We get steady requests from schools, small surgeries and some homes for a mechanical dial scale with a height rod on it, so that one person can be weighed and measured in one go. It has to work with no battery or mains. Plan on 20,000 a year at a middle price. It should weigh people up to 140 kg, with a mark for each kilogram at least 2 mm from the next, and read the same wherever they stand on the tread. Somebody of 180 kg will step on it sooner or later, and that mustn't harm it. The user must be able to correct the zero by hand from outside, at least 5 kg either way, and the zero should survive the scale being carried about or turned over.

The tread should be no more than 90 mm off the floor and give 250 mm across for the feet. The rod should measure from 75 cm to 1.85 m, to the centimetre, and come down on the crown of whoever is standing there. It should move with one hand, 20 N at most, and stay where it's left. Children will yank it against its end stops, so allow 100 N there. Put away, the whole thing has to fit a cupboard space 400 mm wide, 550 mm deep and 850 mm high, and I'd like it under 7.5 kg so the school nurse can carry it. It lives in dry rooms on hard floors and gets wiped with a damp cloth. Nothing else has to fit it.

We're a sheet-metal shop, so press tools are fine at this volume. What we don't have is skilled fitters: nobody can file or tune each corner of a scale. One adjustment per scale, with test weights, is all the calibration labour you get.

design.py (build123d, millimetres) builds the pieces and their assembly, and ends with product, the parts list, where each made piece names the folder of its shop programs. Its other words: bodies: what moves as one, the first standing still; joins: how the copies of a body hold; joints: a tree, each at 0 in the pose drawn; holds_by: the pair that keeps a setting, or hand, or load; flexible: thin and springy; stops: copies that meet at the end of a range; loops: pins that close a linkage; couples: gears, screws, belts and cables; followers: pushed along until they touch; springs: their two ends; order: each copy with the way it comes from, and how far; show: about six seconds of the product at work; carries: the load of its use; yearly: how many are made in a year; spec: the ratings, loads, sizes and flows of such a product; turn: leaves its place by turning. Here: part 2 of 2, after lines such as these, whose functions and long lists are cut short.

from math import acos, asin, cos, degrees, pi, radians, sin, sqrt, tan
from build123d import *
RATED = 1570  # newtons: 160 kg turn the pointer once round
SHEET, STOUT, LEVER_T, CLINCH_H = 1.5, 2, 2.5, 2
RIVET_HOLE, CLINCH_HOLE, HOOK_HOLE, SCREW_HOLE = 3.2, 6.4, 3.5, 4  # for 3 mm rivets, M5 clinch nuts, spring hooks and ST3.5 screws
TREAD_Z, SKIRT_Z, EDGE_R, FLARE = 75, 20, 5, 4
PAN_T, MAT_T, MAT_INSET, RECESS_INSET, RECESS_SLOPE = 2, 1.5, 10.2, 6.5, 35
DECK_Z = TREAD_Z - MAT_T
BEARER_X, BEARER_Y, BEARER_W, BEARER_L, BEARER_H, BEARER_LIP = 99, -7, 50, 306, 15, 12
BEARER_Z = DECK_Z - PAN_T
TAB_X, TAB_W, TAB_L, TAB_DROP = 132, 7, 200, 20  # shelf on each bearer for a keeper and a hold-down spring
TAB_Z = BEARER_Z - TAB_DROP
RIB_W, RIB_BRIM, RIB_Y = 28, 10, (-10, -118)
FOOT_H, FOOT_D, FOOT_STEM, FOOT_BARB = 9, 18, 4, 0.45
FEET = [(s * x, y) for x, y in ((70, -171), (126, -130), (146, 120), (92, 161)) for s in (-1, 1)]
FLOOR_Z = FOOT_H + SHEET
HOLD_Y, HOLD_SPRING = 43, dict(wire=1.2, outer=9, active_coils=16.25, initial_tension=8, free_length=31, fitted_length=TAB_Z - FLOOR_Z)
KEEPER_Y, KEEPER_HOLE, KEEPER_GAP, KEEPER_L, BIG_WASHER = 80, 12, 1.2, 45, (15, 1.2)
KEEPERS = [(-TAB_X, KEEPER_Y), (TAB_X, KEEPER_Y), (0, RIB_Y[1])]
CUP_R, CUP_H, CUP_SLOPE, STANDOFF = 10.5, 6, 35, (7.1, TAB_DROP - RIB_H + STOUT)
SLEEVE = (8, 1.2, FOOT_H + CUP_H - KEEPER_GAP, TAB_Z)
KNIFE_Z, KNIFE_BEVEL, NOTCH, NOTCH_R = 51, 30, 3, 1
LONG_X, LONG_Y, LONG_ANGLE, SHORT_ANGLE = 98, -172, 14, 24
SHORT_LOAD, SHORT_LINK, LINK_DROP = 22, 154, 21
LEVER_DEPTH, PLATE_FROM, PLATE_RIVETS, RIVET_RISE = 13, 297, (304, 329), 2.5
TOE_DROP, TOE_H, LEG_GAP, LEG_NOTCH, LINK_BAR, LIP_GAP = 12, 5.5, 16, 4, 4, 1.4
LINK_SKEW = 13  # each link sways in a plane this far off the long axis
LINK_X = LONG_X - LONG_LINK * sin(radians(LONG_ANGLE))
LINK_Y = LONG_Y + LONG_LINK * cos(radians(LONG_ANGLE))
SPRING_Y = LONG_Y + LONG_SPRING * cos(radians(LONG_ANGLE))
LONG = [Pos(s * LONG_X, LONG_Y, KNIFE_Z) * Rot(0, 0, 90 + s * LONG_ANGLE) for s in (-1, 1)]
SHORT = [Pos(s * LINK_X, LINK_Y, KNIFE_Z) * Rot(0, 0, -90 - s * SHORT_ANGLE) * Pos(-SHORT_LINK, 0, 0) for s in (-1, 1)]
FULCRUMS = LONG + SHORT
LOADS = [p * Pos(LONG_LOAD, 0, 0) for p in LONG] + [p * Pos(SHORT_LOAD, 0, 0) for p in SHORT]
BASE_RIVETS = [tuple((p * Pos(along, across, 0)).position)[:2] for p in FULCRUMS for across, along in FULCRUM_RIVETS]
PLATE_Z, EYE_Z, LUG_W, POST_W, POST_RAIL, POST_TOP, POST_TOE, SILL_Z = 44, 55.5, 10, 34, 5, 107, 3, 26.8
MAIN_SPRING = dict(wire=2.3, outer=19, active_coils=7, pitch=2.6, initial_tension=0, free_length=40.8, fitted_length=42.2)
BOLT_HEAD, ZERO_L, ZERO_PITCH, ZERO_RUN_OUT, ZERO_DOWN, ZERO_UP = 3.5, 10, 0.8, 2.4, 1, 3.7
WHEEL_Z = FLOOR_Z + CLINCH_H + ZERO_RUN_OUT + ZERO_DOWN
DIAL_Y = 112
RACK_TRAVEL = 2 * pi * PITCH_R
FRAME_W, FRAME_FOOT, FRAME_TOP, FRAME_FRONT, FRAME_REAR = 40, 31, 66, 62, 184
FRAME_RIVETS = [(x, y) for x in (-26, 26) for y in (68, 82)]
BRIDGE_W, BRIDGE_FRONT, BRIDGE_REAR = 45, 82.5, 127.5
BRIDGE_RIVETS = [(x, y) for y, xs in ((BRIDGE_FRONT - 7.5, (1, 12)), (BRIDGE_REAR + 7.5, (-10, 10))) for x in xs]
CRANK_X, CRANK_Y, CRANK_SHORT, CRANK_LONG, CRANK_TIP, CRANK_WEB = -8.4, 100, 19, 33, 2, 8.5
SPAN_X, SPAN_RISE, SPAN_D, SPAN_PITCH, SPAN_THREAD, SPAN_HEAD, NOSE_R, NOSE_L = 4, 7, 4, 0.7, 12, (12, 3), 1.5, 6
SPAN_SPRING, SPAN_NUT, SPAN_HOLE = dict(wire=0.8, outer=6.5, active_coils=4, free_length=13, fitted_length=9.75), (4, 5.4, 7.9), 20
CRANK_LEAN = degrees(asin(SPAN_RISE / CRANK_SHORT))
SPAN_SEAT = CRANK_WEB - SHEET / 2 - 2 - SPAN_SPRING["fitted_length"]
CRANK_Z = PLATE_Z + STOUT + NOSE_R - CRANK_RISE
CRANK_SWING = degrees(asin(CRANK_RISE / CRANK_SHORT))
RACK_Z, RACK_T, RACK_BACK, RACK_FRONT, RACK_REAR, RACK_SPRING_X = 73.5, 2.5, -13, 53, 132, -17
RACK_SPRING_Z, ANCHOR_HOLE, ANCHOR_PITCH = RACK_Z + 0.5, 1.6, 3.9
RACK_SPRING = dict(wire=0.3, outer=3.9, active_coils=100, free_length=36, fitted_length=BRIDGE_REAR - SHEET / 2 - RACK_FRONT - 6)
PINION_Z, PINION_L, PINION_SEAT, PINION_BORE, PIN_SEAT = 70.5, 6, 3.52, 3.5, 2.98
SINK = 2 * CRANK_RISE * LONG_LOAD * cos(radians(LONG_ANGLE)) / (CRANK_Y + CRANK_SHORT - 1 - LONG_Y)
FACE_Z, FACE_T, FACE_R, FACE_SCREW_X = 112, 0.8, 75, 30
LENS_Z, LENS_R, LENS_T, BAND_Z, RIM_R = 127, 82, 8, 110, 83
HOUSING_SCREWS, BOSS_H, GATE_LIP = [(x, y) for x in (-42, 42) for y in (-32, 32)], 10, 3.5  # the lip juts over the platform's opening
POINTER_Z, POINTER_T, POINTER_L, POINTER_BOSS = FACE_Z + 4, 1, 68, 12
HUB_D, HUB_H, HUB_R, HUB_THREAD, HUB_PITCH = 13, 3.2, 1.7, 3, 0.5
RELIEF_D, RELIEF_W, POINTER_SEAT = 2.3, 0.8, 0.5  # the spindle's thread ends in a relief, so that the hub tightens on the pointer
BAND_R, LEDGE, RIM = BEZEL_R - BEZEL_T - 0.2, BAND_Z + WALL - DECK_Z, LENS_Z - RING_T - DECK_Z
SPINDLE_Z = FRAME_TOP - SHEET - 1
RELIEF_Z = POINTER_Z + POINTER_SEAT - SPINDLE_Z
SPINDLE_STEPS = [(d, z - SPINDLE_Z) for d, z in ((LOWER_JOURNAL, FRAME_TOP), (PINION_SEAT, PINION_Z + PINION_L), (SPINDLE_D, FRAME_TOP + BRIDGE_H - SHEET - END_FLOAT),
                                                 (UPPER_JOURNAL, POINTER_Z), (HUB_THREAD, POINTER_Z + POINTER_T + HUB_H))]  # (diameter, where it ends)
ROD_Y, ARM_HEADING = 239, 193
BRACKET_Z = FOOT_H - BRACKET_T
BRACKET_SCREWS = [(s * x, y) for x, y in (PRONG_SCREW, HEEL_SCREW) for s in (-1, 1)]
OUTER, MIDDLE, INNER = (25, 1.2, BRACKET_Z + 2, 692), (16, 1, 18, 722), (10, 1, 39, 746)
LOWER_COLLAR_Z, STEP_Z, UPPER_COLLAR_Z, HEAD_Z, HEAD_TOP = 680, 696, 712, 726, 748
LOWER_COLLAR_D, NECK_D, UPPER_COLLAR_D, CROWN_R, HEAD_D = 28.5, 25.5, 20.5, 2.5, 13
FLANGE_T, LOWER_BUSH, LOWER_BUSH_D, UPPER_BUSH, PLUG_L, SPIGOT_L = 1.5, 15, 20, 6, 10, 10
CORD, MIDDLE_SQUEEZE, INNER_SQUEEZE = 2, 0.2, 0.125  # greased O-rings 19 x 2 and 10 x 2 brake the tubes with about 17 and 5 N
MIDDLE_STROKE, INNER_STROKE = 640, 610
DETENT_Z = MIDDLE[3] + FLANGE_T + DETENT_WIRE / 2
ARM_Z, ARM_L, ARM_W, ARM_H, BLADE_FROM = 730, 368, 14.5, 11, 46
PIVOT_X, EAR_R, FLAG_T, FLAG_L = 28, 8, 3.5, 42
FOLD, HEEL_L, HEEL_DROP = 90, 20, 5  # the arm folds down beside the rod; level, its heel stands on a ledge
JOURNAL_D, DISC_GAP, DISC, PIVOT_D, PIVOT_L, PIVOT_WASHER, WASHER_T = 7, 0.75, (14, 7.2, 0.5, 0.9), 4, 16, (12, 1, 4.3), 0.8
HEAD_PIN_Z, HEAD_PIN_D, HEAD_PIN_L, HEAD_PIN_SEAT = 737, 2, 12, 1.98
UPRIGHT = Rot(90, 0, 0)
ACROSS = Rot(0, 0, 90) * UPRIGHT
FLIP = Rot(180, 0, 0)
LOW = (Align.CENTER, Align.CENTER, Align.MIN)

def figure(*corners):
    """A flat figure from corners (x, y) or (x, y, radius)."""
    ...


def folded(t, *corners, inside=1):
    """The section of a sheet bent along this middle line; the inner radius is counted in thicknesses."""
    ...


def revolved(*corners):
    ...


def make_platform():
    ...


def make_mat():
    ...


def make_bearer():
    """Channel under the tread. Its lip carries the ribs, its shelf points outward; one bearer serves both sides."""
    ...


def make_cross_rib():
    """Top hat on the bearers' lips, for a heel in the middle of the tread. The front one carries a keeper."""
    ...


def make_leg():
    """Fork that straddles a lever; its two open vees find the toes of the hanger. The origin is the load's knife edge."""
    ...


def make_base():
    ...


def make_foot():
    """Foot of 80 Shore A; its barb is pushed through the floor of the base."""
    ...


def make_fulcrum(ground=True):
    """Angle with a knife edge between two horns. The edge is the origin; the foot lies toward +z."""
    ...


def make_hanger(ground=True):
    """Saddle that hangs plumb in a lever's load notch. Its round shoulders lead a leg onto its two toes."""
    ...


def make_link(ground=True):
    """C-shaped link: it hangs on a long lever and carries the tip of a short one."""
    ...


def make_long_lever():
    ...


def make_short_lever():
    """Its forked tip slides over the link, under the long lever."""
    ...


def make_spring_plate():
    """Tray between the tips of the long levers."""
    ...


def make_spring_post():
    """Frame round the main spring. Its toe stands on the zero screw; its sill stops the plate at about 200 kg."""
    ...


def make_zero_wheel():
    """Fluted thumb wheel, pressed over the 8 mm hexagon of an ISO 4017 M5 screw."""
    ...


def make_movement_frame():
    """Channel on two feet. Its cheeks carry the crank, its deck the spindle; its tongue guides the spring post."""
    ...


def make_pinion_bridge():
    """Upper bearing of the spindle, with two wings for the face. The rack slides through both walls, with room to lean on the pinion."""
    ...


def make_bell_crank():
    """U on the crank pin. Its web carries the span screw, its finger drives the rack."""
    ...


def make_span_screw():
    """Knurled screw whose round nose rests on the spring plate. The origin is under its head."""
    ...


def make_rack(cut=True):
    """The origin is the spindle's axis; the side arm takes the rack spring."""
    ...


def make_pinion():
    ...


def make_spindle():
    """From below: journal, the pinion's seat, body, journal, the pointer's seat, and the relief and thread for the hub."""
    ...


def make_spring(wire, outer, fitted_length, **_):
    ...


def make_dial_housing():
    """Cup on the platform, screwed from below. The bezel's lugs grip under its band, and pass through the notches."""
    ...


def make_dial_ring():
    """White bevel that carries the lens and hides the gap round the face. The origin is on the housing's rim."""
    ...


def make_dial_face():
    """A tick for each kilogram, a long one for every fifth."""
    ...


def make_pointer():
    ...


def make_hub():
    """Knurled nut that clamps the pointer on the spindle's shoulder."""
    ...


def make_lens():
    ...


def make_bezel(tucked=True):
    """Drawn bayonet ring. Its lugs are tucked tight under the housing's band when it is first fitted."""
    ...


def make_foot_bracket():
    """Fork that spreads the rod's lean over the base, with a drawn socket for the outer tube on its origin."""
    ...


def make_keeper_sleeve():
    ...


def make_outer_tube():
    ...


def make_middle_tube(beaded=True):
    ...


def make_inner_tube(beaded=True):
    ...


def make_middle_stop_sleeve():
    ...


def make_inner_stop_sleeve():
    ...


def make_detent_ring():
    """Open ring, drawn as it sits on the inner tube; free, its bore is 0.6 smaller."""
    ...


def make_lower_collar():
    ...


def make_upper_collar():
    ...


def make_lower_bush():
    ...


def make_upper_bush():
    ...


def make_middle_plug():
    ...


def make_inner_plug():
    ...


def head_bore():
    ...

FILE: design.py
def make_hinge_head():
    """Cap on the inner tube with a flag for the arm. The ledge stops the arm level, against the head's push, and hanging."""
    top, pivot = HEAD_TOP - HEAD_Z, ARM_Z + EAR_R - HEAD_Z
    with BuildPart() as p:
        add(revolved((0, 0), (HEAD_D / 2, 0), (HEAD_D / 2, top, 1.5), (0, top)))
        with BuildSketch(Plane.XZ):
            add(figure((0, 0.5), (FLAG_L, 0.5, 1), (FLAG_L, pivot + 3, 2), (PIVOT_X + 2, top - 1, 5), (0, top - 1)))
        extrude(amount=FLAG_T, taper=1)
        with BuildSketch(Plane.XZ.offset(FLAG_T)), Locations((PIVOT_X - EAR_R, pivot - HEEL_DROP)):
            Rectangle(HEEL_L - EAR_R, 3, align=Align.MAX)
        extrude(amount=2.8)
        with BuildSketch(Plane.XZ.offset(FLAG_T)), Locations((PIVOT_X, pivot)):
            Circle(JOURNAL_D / 2)
        extrude(amount=SHEET + DISC_GAP)
        add(head_bore(), mode=Mode.SUBTRACT)
        with BuildSketch(Plane.XZ):
            with Locations((PIVOT_X, pivot)):
                Circle((PIVOT_D + 0.2) / 2)
            with Locations((0, HEAD_PIN_Z - HEAD_Z)):
                Circle(HEAD_PIN_D / 2)
        extrude(amount=HEAD_D, both=True, mode=Mode.SUBTRACT)
    return p.part


def make_arm():
    """Angle with a round tip, set square to the rod at its neck. The origin is the pivot, on the inner face of the flange."""
    t, start, tip = SHEET, BLADE_FROM - PIVOT_X, ARM_L - PIVOT_X
    end, top, wide = tip - 9, ARM_H - EAR_R, ARM_W - SHEET
    with BuildPart() as p:
        with BuildSketch(Plane.YZ.offset(start)):
            add(folded(t, (-t / 2, top), (-t / 2, t / 2 - EAR_R), (wide, t / 2 - EAR_R)))
        extrude(amount=end - start)
        with BuildSketch(Plane.XY.offset(-EAR_R)):
            add(figure((end, t), (tip, t, 5), (tip, wide, 6), (end, wide)))
        extrude(amount=t)
        with BuildSketch(Plane.XZ):
            add(figure((start + 20, top), (0, EAR_R, 10), (-HEEL_L, 0, 2), (-HEEL_L, -HEEL_DROP, 1), (-5.5, -HEEL_DROP, 1.5), (-2.5, -EAR_R, 3),
                       (start - 3, -EAR_R, 1), (start - 3, 2.5 * t - EAR_R, 1), (start, 2.5 * t - EAR_R), (start, top)))
            Circle((JOURNAL_D + 0.3) / 2, mode=Mode.SUBTRACT)
        extrude(amount=t)
    return p.part


# Bought parts
def make_rivet(grip):
    return revolved((0, 1.8), (2.6, 1.8, 1.7), (2.6, 0), (1.5, 0), (1.5, -grip), (2.6, -grip), (2.6, -grip - 1.8, 1.7), (0, -grip - 1.8))


def make_pin(d, length):
    r, c = d / 2, d / 10
    return revolved((0, 0), (r - c, 0), (r, c), (r, length - c), (r - c, length), (0, length))


def make_washer(d, t, bore=5.3):
    return revolved((bore / 2, 0), (d / 2, 0), (d / 2, t), (bore / 2, t))


def make_disc_spring():
    """Drawn at its free height, so that its rim stands in the arm by its squeeze."""
    outer, bore, t, free = DISC
    return revolved((bore / 2, 0), (outer / 2, free - t), (outer / 2, free), (bore / 2, t))


def make_clinch_nut(d=5, shank=CLINCH_HOLE, body=8.7):
    return revolved((d / 2, -0.9), (shank / 2, -0.9), (shank / 2, 0), (body / 2, 0), (body / 2, CLINCH_H), (d / 2, CLINCH_H))


def make_countersunk_screw():
    with BuildPart() as p:
        add(revolved((0, -10), (2, -10), (2.5, -9.5), (2.5, -3.1), (5.6, 0), (0, 0)))
        with BuildSketch():
            RegularPolygon(1.5, 6, major_radius=False)
        extrude(amount=-2, mode=Mode.SUBTRACT)
    return p.part


def make_screw(d, length, head, height, socket=0):
    with BuildPart() as p:
        add(revolved((0, -length), (d / 2 - 0.6, -length), (d / 2, 0.6 - length), (d / 2, 0), (head / 2, 0), (head / 2, height, height * 0.7), (0, height)))
        with BuildSketch(Plane.XY.offset(height)):
            if socket:
                RegularPolygon(socket / 2, 6, major_radius=False)
            else:
                Rectangle(head / 2, 0.8)
                Rectangle(0.8, head / 2)
        extrude(amount=-height / 2, mode=Mode.SUBTRACT)
    return p.part


def make_hexagon(flats, height, body):
    with BuildPart() as p:
        with BuildSketch():
            RegularPolygon(flats / 2, 6, major_radius=False)
        extrude(amount=height)
        add(body)
    return p.part


def make_zero_screw():
    return make_hexagon(8, BOLT_HEAD, Pos(0, 0, -ZERO_L) * make_pin(5, ZERO_L + 1))


def make_locknut():
    with BuildPart() as p:
        add(make_hexagon(7, 3.2, revolved((0, 3.2), (3.3, 3.2), (3.3, 5, 0.6), (0, 5))))
        Cylinder(PIVOT_D / 2, 5, align=LOW, mode=Mode.SUBTRACT)
    return p.part


def make_o_ring(bore):
    return Torus((bore + CORD) / 2, CORD / 2)


DIAL, ROD = Pos(0, DIAL_Y, 0), Pos(0, ROD_Y, 0)
SWIVEL = ROD * Rot(0, 0, ARM_HEADING)
TICKED = SWIVEL * Rot(0, 0, -90)
ARM = SWIVEL * Pos(PIVOT_X, -FLAG_T, ARM_Z + EAR_R)
PIVOT = ARM * Rot(-90, 0, 0)
LINKS = [Pos(s * LINK_X, LINK_Y, KNIFE_Z) * Rot(0, 0, 90 + s * 90) * UPRIGHT for s in (-1, 1)]
CRANK = Pos(0, CRANK_Y, CRANK_Z) * Rot(CRANK_SWING - CRANK_LEAN, 0, 0)
SPAN = CRANK * Pos(SPAN_X, SPAN_SEAT, SPAN_RISE) * Rot(-90, 0, 0)
KEEPER_Z, BOSS_END = SLEEVE[2] - BIG_WASHER[1], -SHEET - DISC_GAP

if __name__ == "__main__":
    fulcrum, hanger, leg, foot, link = make_fulcrum(), make_hanger(), make_leg(), make_foot(), make_link()
    long_lever, short_lever, bearer, rib, hold_spring = make_long_lever(), make_short_lever(), make_bearer(), make_cross_rib(), make_spring(**HOLD_SPRING)
    clinch, tapping, countersunk = make_clinch_nut(), make_screw(3.5, 9.5, 6.6, 2.9), make_countersunk_screw()
    short_rivet, rivet, long_rivet = make_rivet(2 * SHEET), make_rivet(SHEET + STOUT), make_rivet(LEVER_T + STOUT)
    assembly = Compound(children=[
        Pos(0, 0, FOOT_H) * make_base(),  # Base-1
        *[Pos(x, y, FOOT_H) * foot for x, y in FEET],  # Foot
        *[Pos(x, y, z) * clinch for places, z in (([*BRACKET_SCREWS, (0, SPRING_Y)], FLOOR_Z), (KEEPERS[:2], TAB_Z + STOUT)) for x, y in places],  # Clinch nut
        *[p * ACROSS * fulcrum for p in FULCRUMS],  # Fulcrum
        *[Pos(x, y, FLOOR_Z + STOUT) * rivet for x, y in BASE_RIVETS],  # Fulcrum rivet
        *[p * UPRIGHT * long_lever for p in LONG],  # Long lever
        *[p * UPRIGHT * short_lever for p in SHORT],  # Short lever
        *[p * link for p in LINKS],  # Link
        *[p * ACROSS * hanger for p in LOADS],  # Hanger
        Pos(0, SPRING_Y, PLATE_Z) * make_spring_plate(),  # Spring plate-1
        *[p * Pos(x, -s * LEVER_T / 2, RIVET_RISE) * Rot(s * 90, 0, 0) * long_rivet for s, p in zip((-1, 1), LONG) for x in PLATE_RIVETS],  # Lever rivet
        Pos(0, SPRING_Y, EYE_Z) * make_spring(**MAIN_SPRING),  # Main spring-1

        Pos(0, SPRING_Y, WHEEL_Z + BOLT_HEAD) * UPRIGHT * make_spring_post(),  # Spring post-1
        Pos(0, SPRING_Y, WHEEL_Z) * make_zero_screw(),  # Zero screw-1
        Pos(0, SPRING_Y, WHEEL_Z) * make_zero_wheel(),  # Zero wheel-1
        Pos(0, 0, FLOOR_Z) * make_movement_frame(),  # Movement frame-1
        Pos(0, 0, FRAME_TOP) * make_pinion_bridge(),  # Pinion bridge-1
        *[Pos(x, y, z + SHEET) * short_rivet for places, z in ((FRAME_RIVETS, FLOOR_Z), (BRIDGE_RIVETS, FRAME_TOP)) for x, y in places],  # Frame rivet
        CRANK * make_bell_crank(),  # Bell crank-1
        SPAN * Pos(0, 0, SPAN_SPRING["fitted_length"] + 2) * FLIP * make_clinch_nut(*SPAN_NUT),  # Span nut-1
        SPAN * make_spring(**SPAN_SPRING),  # Span spring-1
        SPAN * make_span_screw(),  # Span screw-1
        Pos(-FRAME_W / 2, CRANK_Y, CRANK_Z) * Rot(0, 90, 0) * make_pin(3, FRAME_W),  # Crank pin-1
        DIAL * Pos(0, 0, RACK_Z) * make_rack(),  # Rack-1

        Pos(RACK_SPRING_X, RACK_FRONT + 6, RACK_SPRING_Z) * Rot(-90, 0, 0) * make_spring(**RACK_SPRING),  # Rack spring-1
        DIAL * Pos(0, 0, PINION_Z) * Rot(0, 0, 180) * make_pinion(),  # Pinion-1
        DIAL * Pos(0, 0, SPINDLE_Z) * make_spindle(),  # Spindle-1
        Pos(0, 0, DECK_Z) * make_platform(),  # Platform-1
        Pos(0, 0, DECK_Z) * make_mat(),  # Mat-1
        *[Pos(0, BEARER_Y) * Rot(0, 0, angle) * Pos(BEARER_X, 0, BEARER_Z) * bearer for angle in (180, 0)],  # Bearer
        *[Pos(0, y, BEARER_Z) * rib for y in RIB_Y],  # Cross rib
        Pos(*KEEPERS[2], TAB_Z + STANDOFF[1]) * FLIP * make_washer(*STANDOFF, bore=5),  # Standoff-1
        *[p * leg for p in LOADS],  # Leg
        *[Pos(x, HOLD_Y, FLOOR_Z) * hold_spring for x in (-TAB_X, TAB_X)],  # Hold-down spring
        *[Pos(x, y, SLEEVE[2]) * make_keeper_sleeve() for x, y in KEEPERS],  # Keeper sleeve
        *[Pos(x, y, KEEPER_Z) * make_washer(*BIG_WASHER) for x, y in KEEPERS],  # Keeper washer
        *[Pos(x, y, KEEPER_Z) * FLIP * make_screw(5, KEEPER_L, 9.5, 2.75, socket=3) for x, y in KEEPERS],  # Keeper screw
        DIAL * Pos(0, 0, DECK_Z) * make_dial_housing(),  # Dial housing-1
        *[DIAL * Pos(x, y, DECK_Z - PAN_T) * FLIP * tapping for x, y in HOUSING_SCREWS],  # Housing screw
        DIAL * Pos(0, 0, FACE_Z - FACE_T) * make_dial_face(),  # Dial face-1
        *[DIAL * Pos(x, 0, FACE_Z) * tapping for x in (-FACE_SCREW_X, FACE_SCREW_X)],  # Face screw
        DIAL * Pos(0, 0, POINTER_Z) * make_pointer(),  # Pointer-1
        DIAL * Pos(0, 0, POINTER_Z + POINTER_T) * make_hub(),  # Hub-1
        DIAL * Pos(0, 0, DECK_Z + RIM) * make_dial_ring(),  # Dial ring-1
        DIAL * Pos(0, 0, LENS_Z) * make_lens(),  # Lens-1
        DIAL * Pos(0, 0, BAND_Z) * make_bezel(),  # Bezel-1
        ROD * Pos(0, 0, BRACKET_Z) * make_foot_bracket(),  # Foot bracket-1
        *[Pos(x, y, BRACKET_Z) * FLIP * countersunk for x, y in BRACKET_SCREWS],  # Bracket screw
        ROD * Pos(0, 0, OUTER[2]) * make_outer_tube(),  # Outer tube-1
        ROD * Pos(0, 0, OUTER[3]) * make_lower_bush(),  # Lower bush-1
        ROD * Pos(0, 0, LOWER_COLLAR_Z) * make_lower_collar(),  # Lower collar-1
        TICKED * Pos(0, 0, MIDDLE[2]) * make_middle_tube(),  # Middle tube-1
        ROD * Pos(0, 0, MIDDLE[2]) * make_middle_plug(),  # Middle plug-1
        ROD * Pos(0, 0, MIDDLE[2] - PLUG_L / 2) * make_o_ring(19),  # Middle friction ring-1
        ROD * Pos(0, 0, MIDDLE[2]) * make_middle_stop_sleeve(),  # Middle stop sleeve-1
        ROD * Pos(0, 0, MIDDLE[3] + FLANGE_T) * FLIP * make_upper_bush(),  # Upper bush-1
        ROD * Pos(0, 0, DETENT_Z) * make_detent_ring(),  # Detent ring-1
        ROD * Pos(0, 0, UPPER_COLLAR_Z) * make_upper_collar(),  # Upper collar-1
        TICKED * Pos(0, 0, INNER[2]) * make_inner_tube(),  # Inner tube-1
        ROD * Pos(0, 0, INNER[2]) * make_inner_plug(),  # Inner plug-1
        ROD * Pos(0, 0, INNER[2] - PLUG_L / 2) * make_o_ring(10),  # Inner friction ring-1
        ROD * Pos(0, 0, INNER[2]) * make_inner_stop_sleeve(),  # Inner stop sleeve-1
        SWIVEL * Pos(0, 0, HEAD_Z) * make_hinge_head(),  # Hinge head-1
        TICKED * Pos(-HEAD_PIN_L / 2, 0, HEAD_PIN_Z) * Rot(0, 90, 0) * make_pin(HEAD_PIN_D, HEAD_PIN_L),  # Head pin-1
        ARM * make_arm(),  # Arm-1
        PIVOT * Pos(0, 0, BOSS_END) * make_disc_spring(),  # Disc spring-1
        PIVOT * Pos(0, 0, BOSS_END) * FLIP * make_washer(*PIVOT_WASHER),  # Pivot washer-1
        PIVOT * Pos(0, 0, FLAG_T) * make_washer(9, WASHER_T, bore=4.3),  # Washer-1
        PIVOT * Pos(0, 0, BOSS_END - PIVOT_WASHER[1]) * FLIP * make_screw(PIVOT_D, PIVOT_L, 7.6, 2.2, socket=2.5),  # Pivot screw-1
        PIVOT * Pos(0, 0, FLAG_T + WASHER_T) * make_locknut(),  # Locknut-1
    ])


def made(name, material, finish, **more):
    return {name: {"folder": name.lower().replace(" ", "_").replace("-", "_"), "material": material, "finish": finish, **more}}


def thread(male, d, pitch, low, high):
    return [{"male": male, "d": d, "pitch": pitch, "from": [0, 0, high], "to": [0, 0, low]}]


def copies(name, count, first=1):
    return [f"{name}-{k}" for k in range(first, first + count)]


def at(place):
    return list(place.position)


def axis_of(place, local):
    return list((place * Pos(*local)).position - place.position)


def put(*names, way=(0, 0, 1), travel=120, path=None):
    return {"put": list(names), "path": path} if path else {"put": list(names), "from": list(way), "travel": travel}


X, Y, Z, DOWN = [1, 0, 0], [0, 1, 0], [0, 0, 1], (0, 0, -1)
MILD, HARD, ACETAL, ZINC, BLACK = "steel DC01", "steel C45", "acetal (POM)", "zinc steel", "black paint"
BRIGHT, STRONG, BRASS = "stainless steel 430", "structural steel S355", "brass C360"
SIDES, CORNERS = ("left", "right"), ("front left", "front right", "rear left", "rear right")
CARRIERS = ["long levers", "long levers", "left short lever", "right short lever"]
LINK_AXES = [axis_of(Rot(0, 0, -s * LINK_SKEW), X) for s in (-1, 1)]
BACK, FRONT = axis_of(PIVOT, DOWN), axis_of(PIVOT, Z)

product = {
    "name": "Mechanical dial scale with height rod",
    "yearly": 20000,
    "pieces": {
        **made("Base", STRONG, BLACK), **made("Foot", "rubber", "black rubber"), **made("Fulcrum", HARD, ZINC),
        **made("Long lever", HARD, ZINC), **made("Short lever", HARD, ZINC), **made("Link", HARD, ZINC), **made("Hanger", HARD, ZINC),
        **made("Spring plate", STRONG, ZINC), **made("Spring post", "mild steel S235", ZINC), **made("Zero wheel", ACETAL, "black plastic"),
        **made("Main spring", "spring steel", "steel"), **made("Rack spring", "spring steel", "steel"), **made("Hold-down spring", "spring steel", "steel"),
        **made("Movement frame", MILD, ZINC), **made("Pinion bridge", MILD, ZINC), **made("Bell crank", MILD, ZINC),
        **made("Span screw", BRASS, "brass"), **made("Span spring", "spring steel", "steel"), **made("Rack", MILD, ZINC), **made("Pinion", BRASS, "brass"),
        **made("Spindle", BRASS, "brass", threads=thread(True, HUB_THREAD, HUB_PITCH, RELIEF_Z + RELIEF_W, SPINDLE_STEPS[-1][1])),
        **made("Platform", "aluminium 6061-T6", "chrome"), **made("Bezel", BRIGHT, "chrome", set=True),  # mirror polished, not plated
        **made("Mat", "rubber", "#14131c rubber"),
        **made("Bearer", STRONG, ZINC), **made("Cross rib", STRONG, ZINC), **made("Leg", STRONG, ZINC), **made("Keeper sleeve", "mild steel S235", ZINC),
        **made("Dial housing", "ABS", "black plastic"), **made("Dial face", "aluminium 5052-H32", "white paint"), **made("Pointer", "aluminium 5052-H32", "#8f9bbd paint"),
        **made("Hub", BRASS, "chrome", threads=thread(False, HUB_THREAD, HUB_PITCH, 0, HUB_H)), **made("Dial ring", "ABS", "white plastic"), **made("Lens", "polycarbonate", "clear"),
        **made("Foot bracket", STRONG, BLACK), **made("Outer tube", "mild steel S235", BLACK),
        **made("Middle tube", STRONG, "chrome", set=True), **made("Inner tube", "mild steel S235", "chrome", set=True),
        **made("Lower collar", BRASS, "chrome"), **made("Upper collar", BRASS, "chrome"), **made("Detent ring", "spring steel", "steel"),
        **made("Middle stop sleeve", "PVC", "grey plastic"), **made("Inner stop sleeve", "PVC", "grey plastic"),
        **made("Lower bush", ACETAL, "white plastic"), **made("Upper bush", ACETAL, "white plastic"),
        **made("Middle plug", ACETAL, "white plastic"), **made("Inner plug", ACETAL, "white plastic"),
        **made("Hinge head", "PA6-GF30", "black plastic"), **made("Arm", STRONG, BLACK),
        "Middle friction ring": {"bought": "ORING 19x2"}, "Inner friction ring": {"bought": "ORING 10x2"},
        "Disc spring": {"bought": "disc spring DIN 2093 B 14 x 7.2 x 0.5, free height 0.9", "material": "spring steel", "finish": "blackened steel", "flexible": True},
        # The patch drags with 0.15 to 0.5 Nm: 4 N or more at the zero wheel's rim
        "Zero screw": {"bought": "hexagon screw M5 x 10 with nylon locking patch, DIN 267-28", "finish": ZINC, "threads": thread(True, 5, ZERO_PITCH, -ZERO_L, -ZERO_RUN_OUT)},
        **{name: {"bought": size, "finish": ZINC} for name, size in {
            "Clinch nut": "CLINCH M5", "Fulcrum rivet": "RIVET 3x3.5", "Lever rivet": "RIVET 3x4.5", "Frame rivet": "RIVET 3x3",
            "Span nut": "CLINCH M4", "Standoff": "STANDOFF M5x9", "Crank pin": "ISO2338 3x40", "Head pin": "ISO2338 2x12",
            "Housing screw": "TAPPING 3.5x9.5", "Face screw": "TAPPING 3.5x9.5", "Bracket screw": "ISO10642 M5x10",
            "Keeper screw": "ISO7380 M5x45", "Keeper washer": "ISO 7093 large washer 5.3 x 15 x 1.2", "Pivot washer": "ISO 7093 large washer 4.3 x 12 x 1",
            "Washer": "ISO7089 M4", "Pivot screw": "ISO7380 M4x16", "Locknut": "ISO10511 M4"}.items()},
    },
    "bodies": {
        "base": ["Base-1"],
        "platform": ["Platform-1", "Mat-1", *copies("Bearer", 2), *copies("Cross rib", 2), *copies("Leg", 4), *copies("Clinch nut", 2, 6),
                     "Standoff-1", *copies("Keeper sleeve", 3), *copies("Keeper washer", 3), *copies("Keeper screw", 3),
                     "Dial housing-1", *copies("Housing screw", 4), "Dial ring-1", "Lens-1", "Bezel-1"],
        "long levers": [*copies("Long lever", 2), "Spring plate-1", *copies("Lever rivet", 4)],
        **{f"{side} short lever": [f"Short lever-{k}"] for k, side in enumerate(SIDES, 1)},
        **{f"{side} link": [f"Link-{k}"] for k, side in enumerate(SIDES, 1)},
        **{f"{corner} hanger": [f"Hanger-{k}"] for k, corner in enumerate(CORNERS, 1)},
        "crank": ["Bell crank-1", "Span nut-1", "Span spring-1", "Span screw-1"], "rack": ["Rack-1"], "pointer": ["Pinion-1", "Spindle-1", "Hub-1", "Pointer-1"],
        "zero wheel": ["Zero wheel-1", "Zero screw-1"], "spring post": ["Spring post-1"],
        "middle tube": ["Middle tube-1", "Middle plug-1", "Middle friction ring-1", "Middle stop sleeve-1", "Upper bush-1", "Detent ring-1", "Upper collar-1"],
        "inner tube": ["Inner tube-1", "Inner plug-1", "Inner friction ring-1", "Inner stop sleeve-1", "Hinge head-1", "Head pin-1",
                       "Disc spring-1", "Pivot washer-1", "Washer-1", "Pivot screw-1", "Locknut-1"],
        "arm": ["Arm-1"],
    },
    "joins": [
        *[[c, "Base-1", "snap"] for c in copies("Foot", 8)], *[[c, "Base-1", "press"] for c in copies("Clinch nut", 5)],
        *[[c, "Platform-1", "glue"] for c in copies("Bearer", 2) + copies("Cross rib", 2)],  # the plated frame is bonded under the tread, which presses on it
        *[[rib, c, "weld"] for rib in copies("Cross rib", 2) for c in copies("Bearer", 2)],  # MIG fillets
        *[[f"Leg-{k + 1}", f"Bearer-{k % 2 + 1}", "weld"] for k in range(4)],  # spot welds
        *[[c, "Pinion bridge-1", "stake"] for c in copies("Frame rivet", 4, 5)],  # solid rivets, upset over the bridge's feet
        ["Clinch nut-6", "Bearer-1", "press"], ["Clinch nut-7", "Bearer-2", "press"], ["Standoff-1", "Cross rib-2", "press"], ["Span nut-1", "Bell crank-1", "press"],
        ["Mat-1", "Platform-1", "glue"], ["Bezel-1", "Dial housing-1", "stake"],  # the tucked lugs pinch the band; a firm twist frees them
        ["Zero wheel-1", "Zero screw-1", "press"],  # the hexagon drives the wheel, and the post above keeps it on
        ["Crank pin-1", "Movement frame-1", "press"], ["Pinion-1", "Spindle-1", "press"],
        ["Outer tube-1", "Foot bracket-1", "weld"],  # MIG fillet on the tube's end, inside the socket and below the plug's path
        ["Lower collar-1", "Outer tube-1", "glue"], ["Upper collar-1", "Middle tube-1", "glue"],  # retaining compound on bare metal
        ["Middle stop sleeve-1", "Middle tube-1", "glue"], ["Inner stop sleeve-1", "Inner tube-1", "glue"], ["Hinge head-1", "Inner tube-1", "glue"],  # epoxy
        ["Middle plug-1", "Middle tube-1", "crimp"], ["Inner plug-1", "Inner tube-1", "crimp"],  # rolled beads
        ["Head pin-1", "Inner tube-1", "press"],  # through both walls; it pins the head
    ],
    "joints": [
        # The platform has no guide: it sways on its hangers, and past 160 kg sinks on until the plate meets the post's sill
        {"name": "weigh", "type": "slide", "on": "base", "moves": "platform", "at": [0, 0, TREAD_Z], "axis": DOWN, "range": [0, SINK], "holds_by": "load"},
        # Levers, links and hangers rock on knife edges in open notches, which also give a little sideways
        {"name": "long levers", "type": "hinge", "on": "base", "moves": "long levers", "at": [0, LONG_Y, KNIFE_Z], "axis": X},
        *[{"name": f"{side} short lever", "type": "hinge", "on": "base", "moves": f"{side} short lever", "at": at(p), "axis": axis_of(p, Y)} for side, p in zip(SIDES, SHORT)],
        *[{"name": f"{side} link", "type": "hinge", "on": "long levers", "moves": f"{side} link", "at": at(p), "axis": swing} for side, p, swing in zip(SIDES, LINKS, LINK_AXES)],
        *[{"name": f"{corner} hanger", "type": "hinge", "on": lever, "moves": f"{corner} hanger", "at": at(p), "axis": X if "front" in corner else axis_of(p, Y)}
          for corner, lever, p in zip(CORNERS, CARRIERS, LOADS)],
        # These ranges are the dial's; the rack runs on 3 mm below zero (crank on the frame) and 1.4 mm past 160 kg (rack on the bridge)
        {"name": "crank", "type": "hinge", "on": "base", "moves": "crank", "at": at(CRANK), "axis": X, "range": [-2 * CRANK_SWING, 0]},
        {"name": "rack", "type": "slide", "on": "base", "moves": "rack", "at": [CRANK_X, DIAL_Y, RACK_Z], "axis": Y, "range": [0, RACK_TRAVEL]},
        {"name": "pointer", "type": "hinge", "on": "base", "moves": "pointer", "at": [0, DIAL_Y, RACK_Z], "axis": DOWN},
        # Through the main spring the post also moves levers and pointer, by 9 kg for a turn of the wheel
        {"name": "zero", "type": "screw", "on": "base", "moves": "zero wheel", "at": [0, SPRING_Y, WHEEL_Z], "axis": Z, "pitch": ZERO_PITCH,
         "range": [-ZERO_DOWN * 360 / ZERO_PITCH, ZERO_UP * 360 / ZERO_PITCH]},
        {"name": "post", "type": "slide", "on": "base", "moves": "spring post", "at": [0, SPRING_Y, FRAME_TOP], "axis": Z, "range": [-ZERO_DOWN, ZERO_UP]},
        # The inner tube has the weaker brake, comes out first and measures to 1,265 mm. There its detent outholds the middle tube's brake,
        # so above that height only the middle tube moves, up or down, to 1,905 mm.
        {"name": "middle", "type": "turn-slide", "on": "base", "moves": "middle tube", "at": [0, ROD_Y, OUTER[3]], "axis": Z, "range": [0, MIDDLE_STROKE],
         "holds_by": ["Middle friction ring-1", "Outer tube-1"]},
        {"name": "inner", "type": "turn-slide", "on": "middle tube", "moves": "inner tube", "at": [0, ROD_Y, MIDDLE[3]], "axis": Z, "range": [0, INNER_STROKE],
         "holds_by": ["Inner friction ring-1", "Middle tube-1"]},
        {"name": "fold", "type": "hinge", "on": "inner tube", "moves": "arm", "at": at(ARM), "axis": FRONT, "range": [0, FOLD], "holds_by": ["Disc spring-1", "Arm-1"]},
    ],

    "loops": [
        *[{"between": [f"{corner} hanger", "platform"], "at": at(p * Pos(0, 0, -TOE_DROP)), "axis": axis_of(p, Y), "type": "ball"} for corner, p in zip(CORNERS, LOADS)],
        *[{"between": [f"{side} link", f"{side} short lever"], "at": at(p * Pos(0, -LINK_DROP, 0)), "axis": swing, "type": "ball"} for side, p, swing in zip(SIDES, LINKS, LINK_AXES)],
    ],
    "followers": [{"joint": "crank", "between": ["Span screw-1", "Spring plate-1"], "toward": -1},
                  {"joint": "rack", "between": ["Rack-1", "Bell crank-1"], "toward": 1},
                  {"joint": "post", "between": ["Spring post-1", "Zero screw-1"], "toward": -1}],
    "couples": [{"follows": "pointer", "drive": "rack", "ratio": 360 / RACK_TRAVEL, "between": ["Pinion-1", "Rack-1"]}],
    "stops": [{"joint": "fold", "at": angle, "between": ["Arm-1", "Hinge head-1"]} for angle in (0, FOLD)],
    "springs": [
        {"copy": "Main spring-1", "from": ["long levers", [0, SPRING_Y, EYE_Z]], "to": ["spring post", [0, SPRING_Y, EYE_Z + MAIN_SPRING["fitted_length"]]]},
        {"copy": "Rack spring-1", "from": ["rack", [RACK_SPRING_X, RACK_FRONT + 6, RACK_SPRING_Z]], "to": ["base", [RACK_SPRING_X, BRIDGE_REAR - SHEET / 2, RACK_SPRING_Z]]},
        *[{"copy": f"Hold-down spring-{k}", "from": ["base", [x, HOLD_Y, FLOOR_Z]], "to": ["platform", [x, HOLD_Y, TAB_Z]]} for k, x in enumerate((-TAB_X, TAB_X), 1)],
    ],
    "order": [
        put("Base-1"), put(*copies("Clinch nut", 5)), put(*copies("Fulcrum", 4)), put(*copies("Fulcrum rivet", 8)), put(*copies("Foot", 8), way=DOWN),
        put("Zero screw-1"), put("Zero wheel-1", path=[[0, 0, ZERO_UP - 0.1], [0, -30, 0], [0, 0, 60]]),
        {"group": "long levers", "steps": [put("Spring plate-1"), put(*copies("Long lever", 2)), *[put(f"Lever rivet-{k}", way=axis_of(LONG[k // 3], (0, 1 - k // 3 * 2, 0))) for k in range(1, 5)]]},
        put("@long levers"),
        *[put(f"Link-{k}", path=[[0, 0, 2.4], [-s * 14, 0, 0], [0, 0, 60]]) for k, s in ((1, -1), (2, 1))],

        *[{**put(f"Short lever-{k}", path=[[0, 0, 1.2], axis_of(p * Rot(0, 3, 0), (-11, 0, 0)), [0, 0, 60]]),
           "turn": {"at": at(p * Pos(SHORT_LINK, 0, -LINK_DROP)), "axis": axis_of(p, Y), "angle": 3}} for k, p in enumerate(SHORT, 1)],
        put("Spring post-1", path=[[0, 0, 3], [0, 10, 0], [0, 0, 100]]), put("Main spring-1", way=Y),
        {"group": "arbor", "steps": [put("Spindle-1"), put("Pinion-1", way=DOWN)]},
        {"group": "bridge", "steps": [put("Pinion bridge-1"), put("Rack-1", way=(0, -1, 0))]},
        {"group": "crank", "steps": [put("Bell crank-1"), *[put(name, way=axis_of(SPAN, DOWN)) for name in ("Span nut-1", "Span spring-1", "Span screw-1")]]},
        {"group": "movement", "steps": [
            put("Movement frame-1"), put("@arbor"), put("@bridge"), put(*copies("Frame rivet", 4, 5)),
            put("@crank", way=DOWN), put("Crank pin-1", way=X), put("Rack spring-1", way=(0, -1, 0))]},
        put("@movement"), put(*copies("Frame rivet", 4), way=DOWN), put(*copies("Hanger", 4)),
        {"group": "platform", "steps": [put(*copies("Bearer", 2)), put(*copies("Cross rib", 2)), put(*copies("Leg", 4), way=DOWN), put(*copies("Clinch nut", 2, 6)), put("Standoff-1"),
                                        put("Platform-1"), put("Mat-1"), put("Dial housing-1"), put(*copies("Housing screw", 4), way=DOWN), put(*copies("Hold-down spring", 2), way=DOWN)]},
        put("@platform"),  # the hold-down springs are then drawn through the base and hooked
        *[put(*copies(name, 3), way=DOWN) for name in ("Keeper sleeve", "Keeper washer", "Keeper screw")],
        put("Dial face-1"), put(*copies("Face screw", 2)), put("Pointer-1"), put("Hub-1"),  # the span is set now, with test weights
        put("Dial ring-1"), put("Lens-1"), put("Bezel-1"),
        *[{"group": stage.lower(), "steps": [put(f"{stage} plug-1"), put(f"{stage} friction ring-1", way=DOWN), put(f"{stage} tube-1"), put(f"{stage} stop sleeve-1", travel=720)]}
          for stage in ("Inner", "Middle")],
        {"group": "rod", "steps": [
            put("Foot bracket-1"), put("Outer tube-1"), put("@middle", travel=720), put("Lower bush-1"), put("Lower collar-1"),
            put("@inner", travel=720), put("Upper bush-1"), put("Detent ring-1"), put("Upper collar-1"), put("Hinge head-1"), put("Head pin-1", way=BACK),
            *[put(name, way=BACK) for name in ("Arm-1", "Disc spring-1", "Pivot washer-1", "Pivot screw-1")], put("Washer-1", way=FRONT), put("Locknut-1", way=FRONT)]},
        put("@rod", path=[[0, 0, -8], [0, 200, 0]]), put(*copies("Bracket screw", 4), way=DOWN),
    ],
    "show": [{"move": {"weigh": SINK * 100 / 160}, "seconds": 1.5}, {"move": {"inner.slide": INNER_STROKE}, "seconds": 1},
             {"move": {"middle.slide": 480, "inner.turn": 270 - ARM_HEADING}, "seconds": 1.2},
             {"move": {"middle.slide": 0, "inner.slide": 0, "inner.turn": 0}, "seconds": 1.2}, {"move": {"weigh": 0, "fold": FOLD}, "seconds": 1.2}],
    "carries": [{"on": ["Mat-1"], "newtons": RATED}],
    "spec": {"size": [None, None, HEAD_TOP], "grams": 7100, "loads": [{"on": "Mat-1", "newtons": RATED, "way": DOWN}],
             "work": [{"drive": "weigh", "by": "foot", "out": "pointer", "travel": 360}]},
}
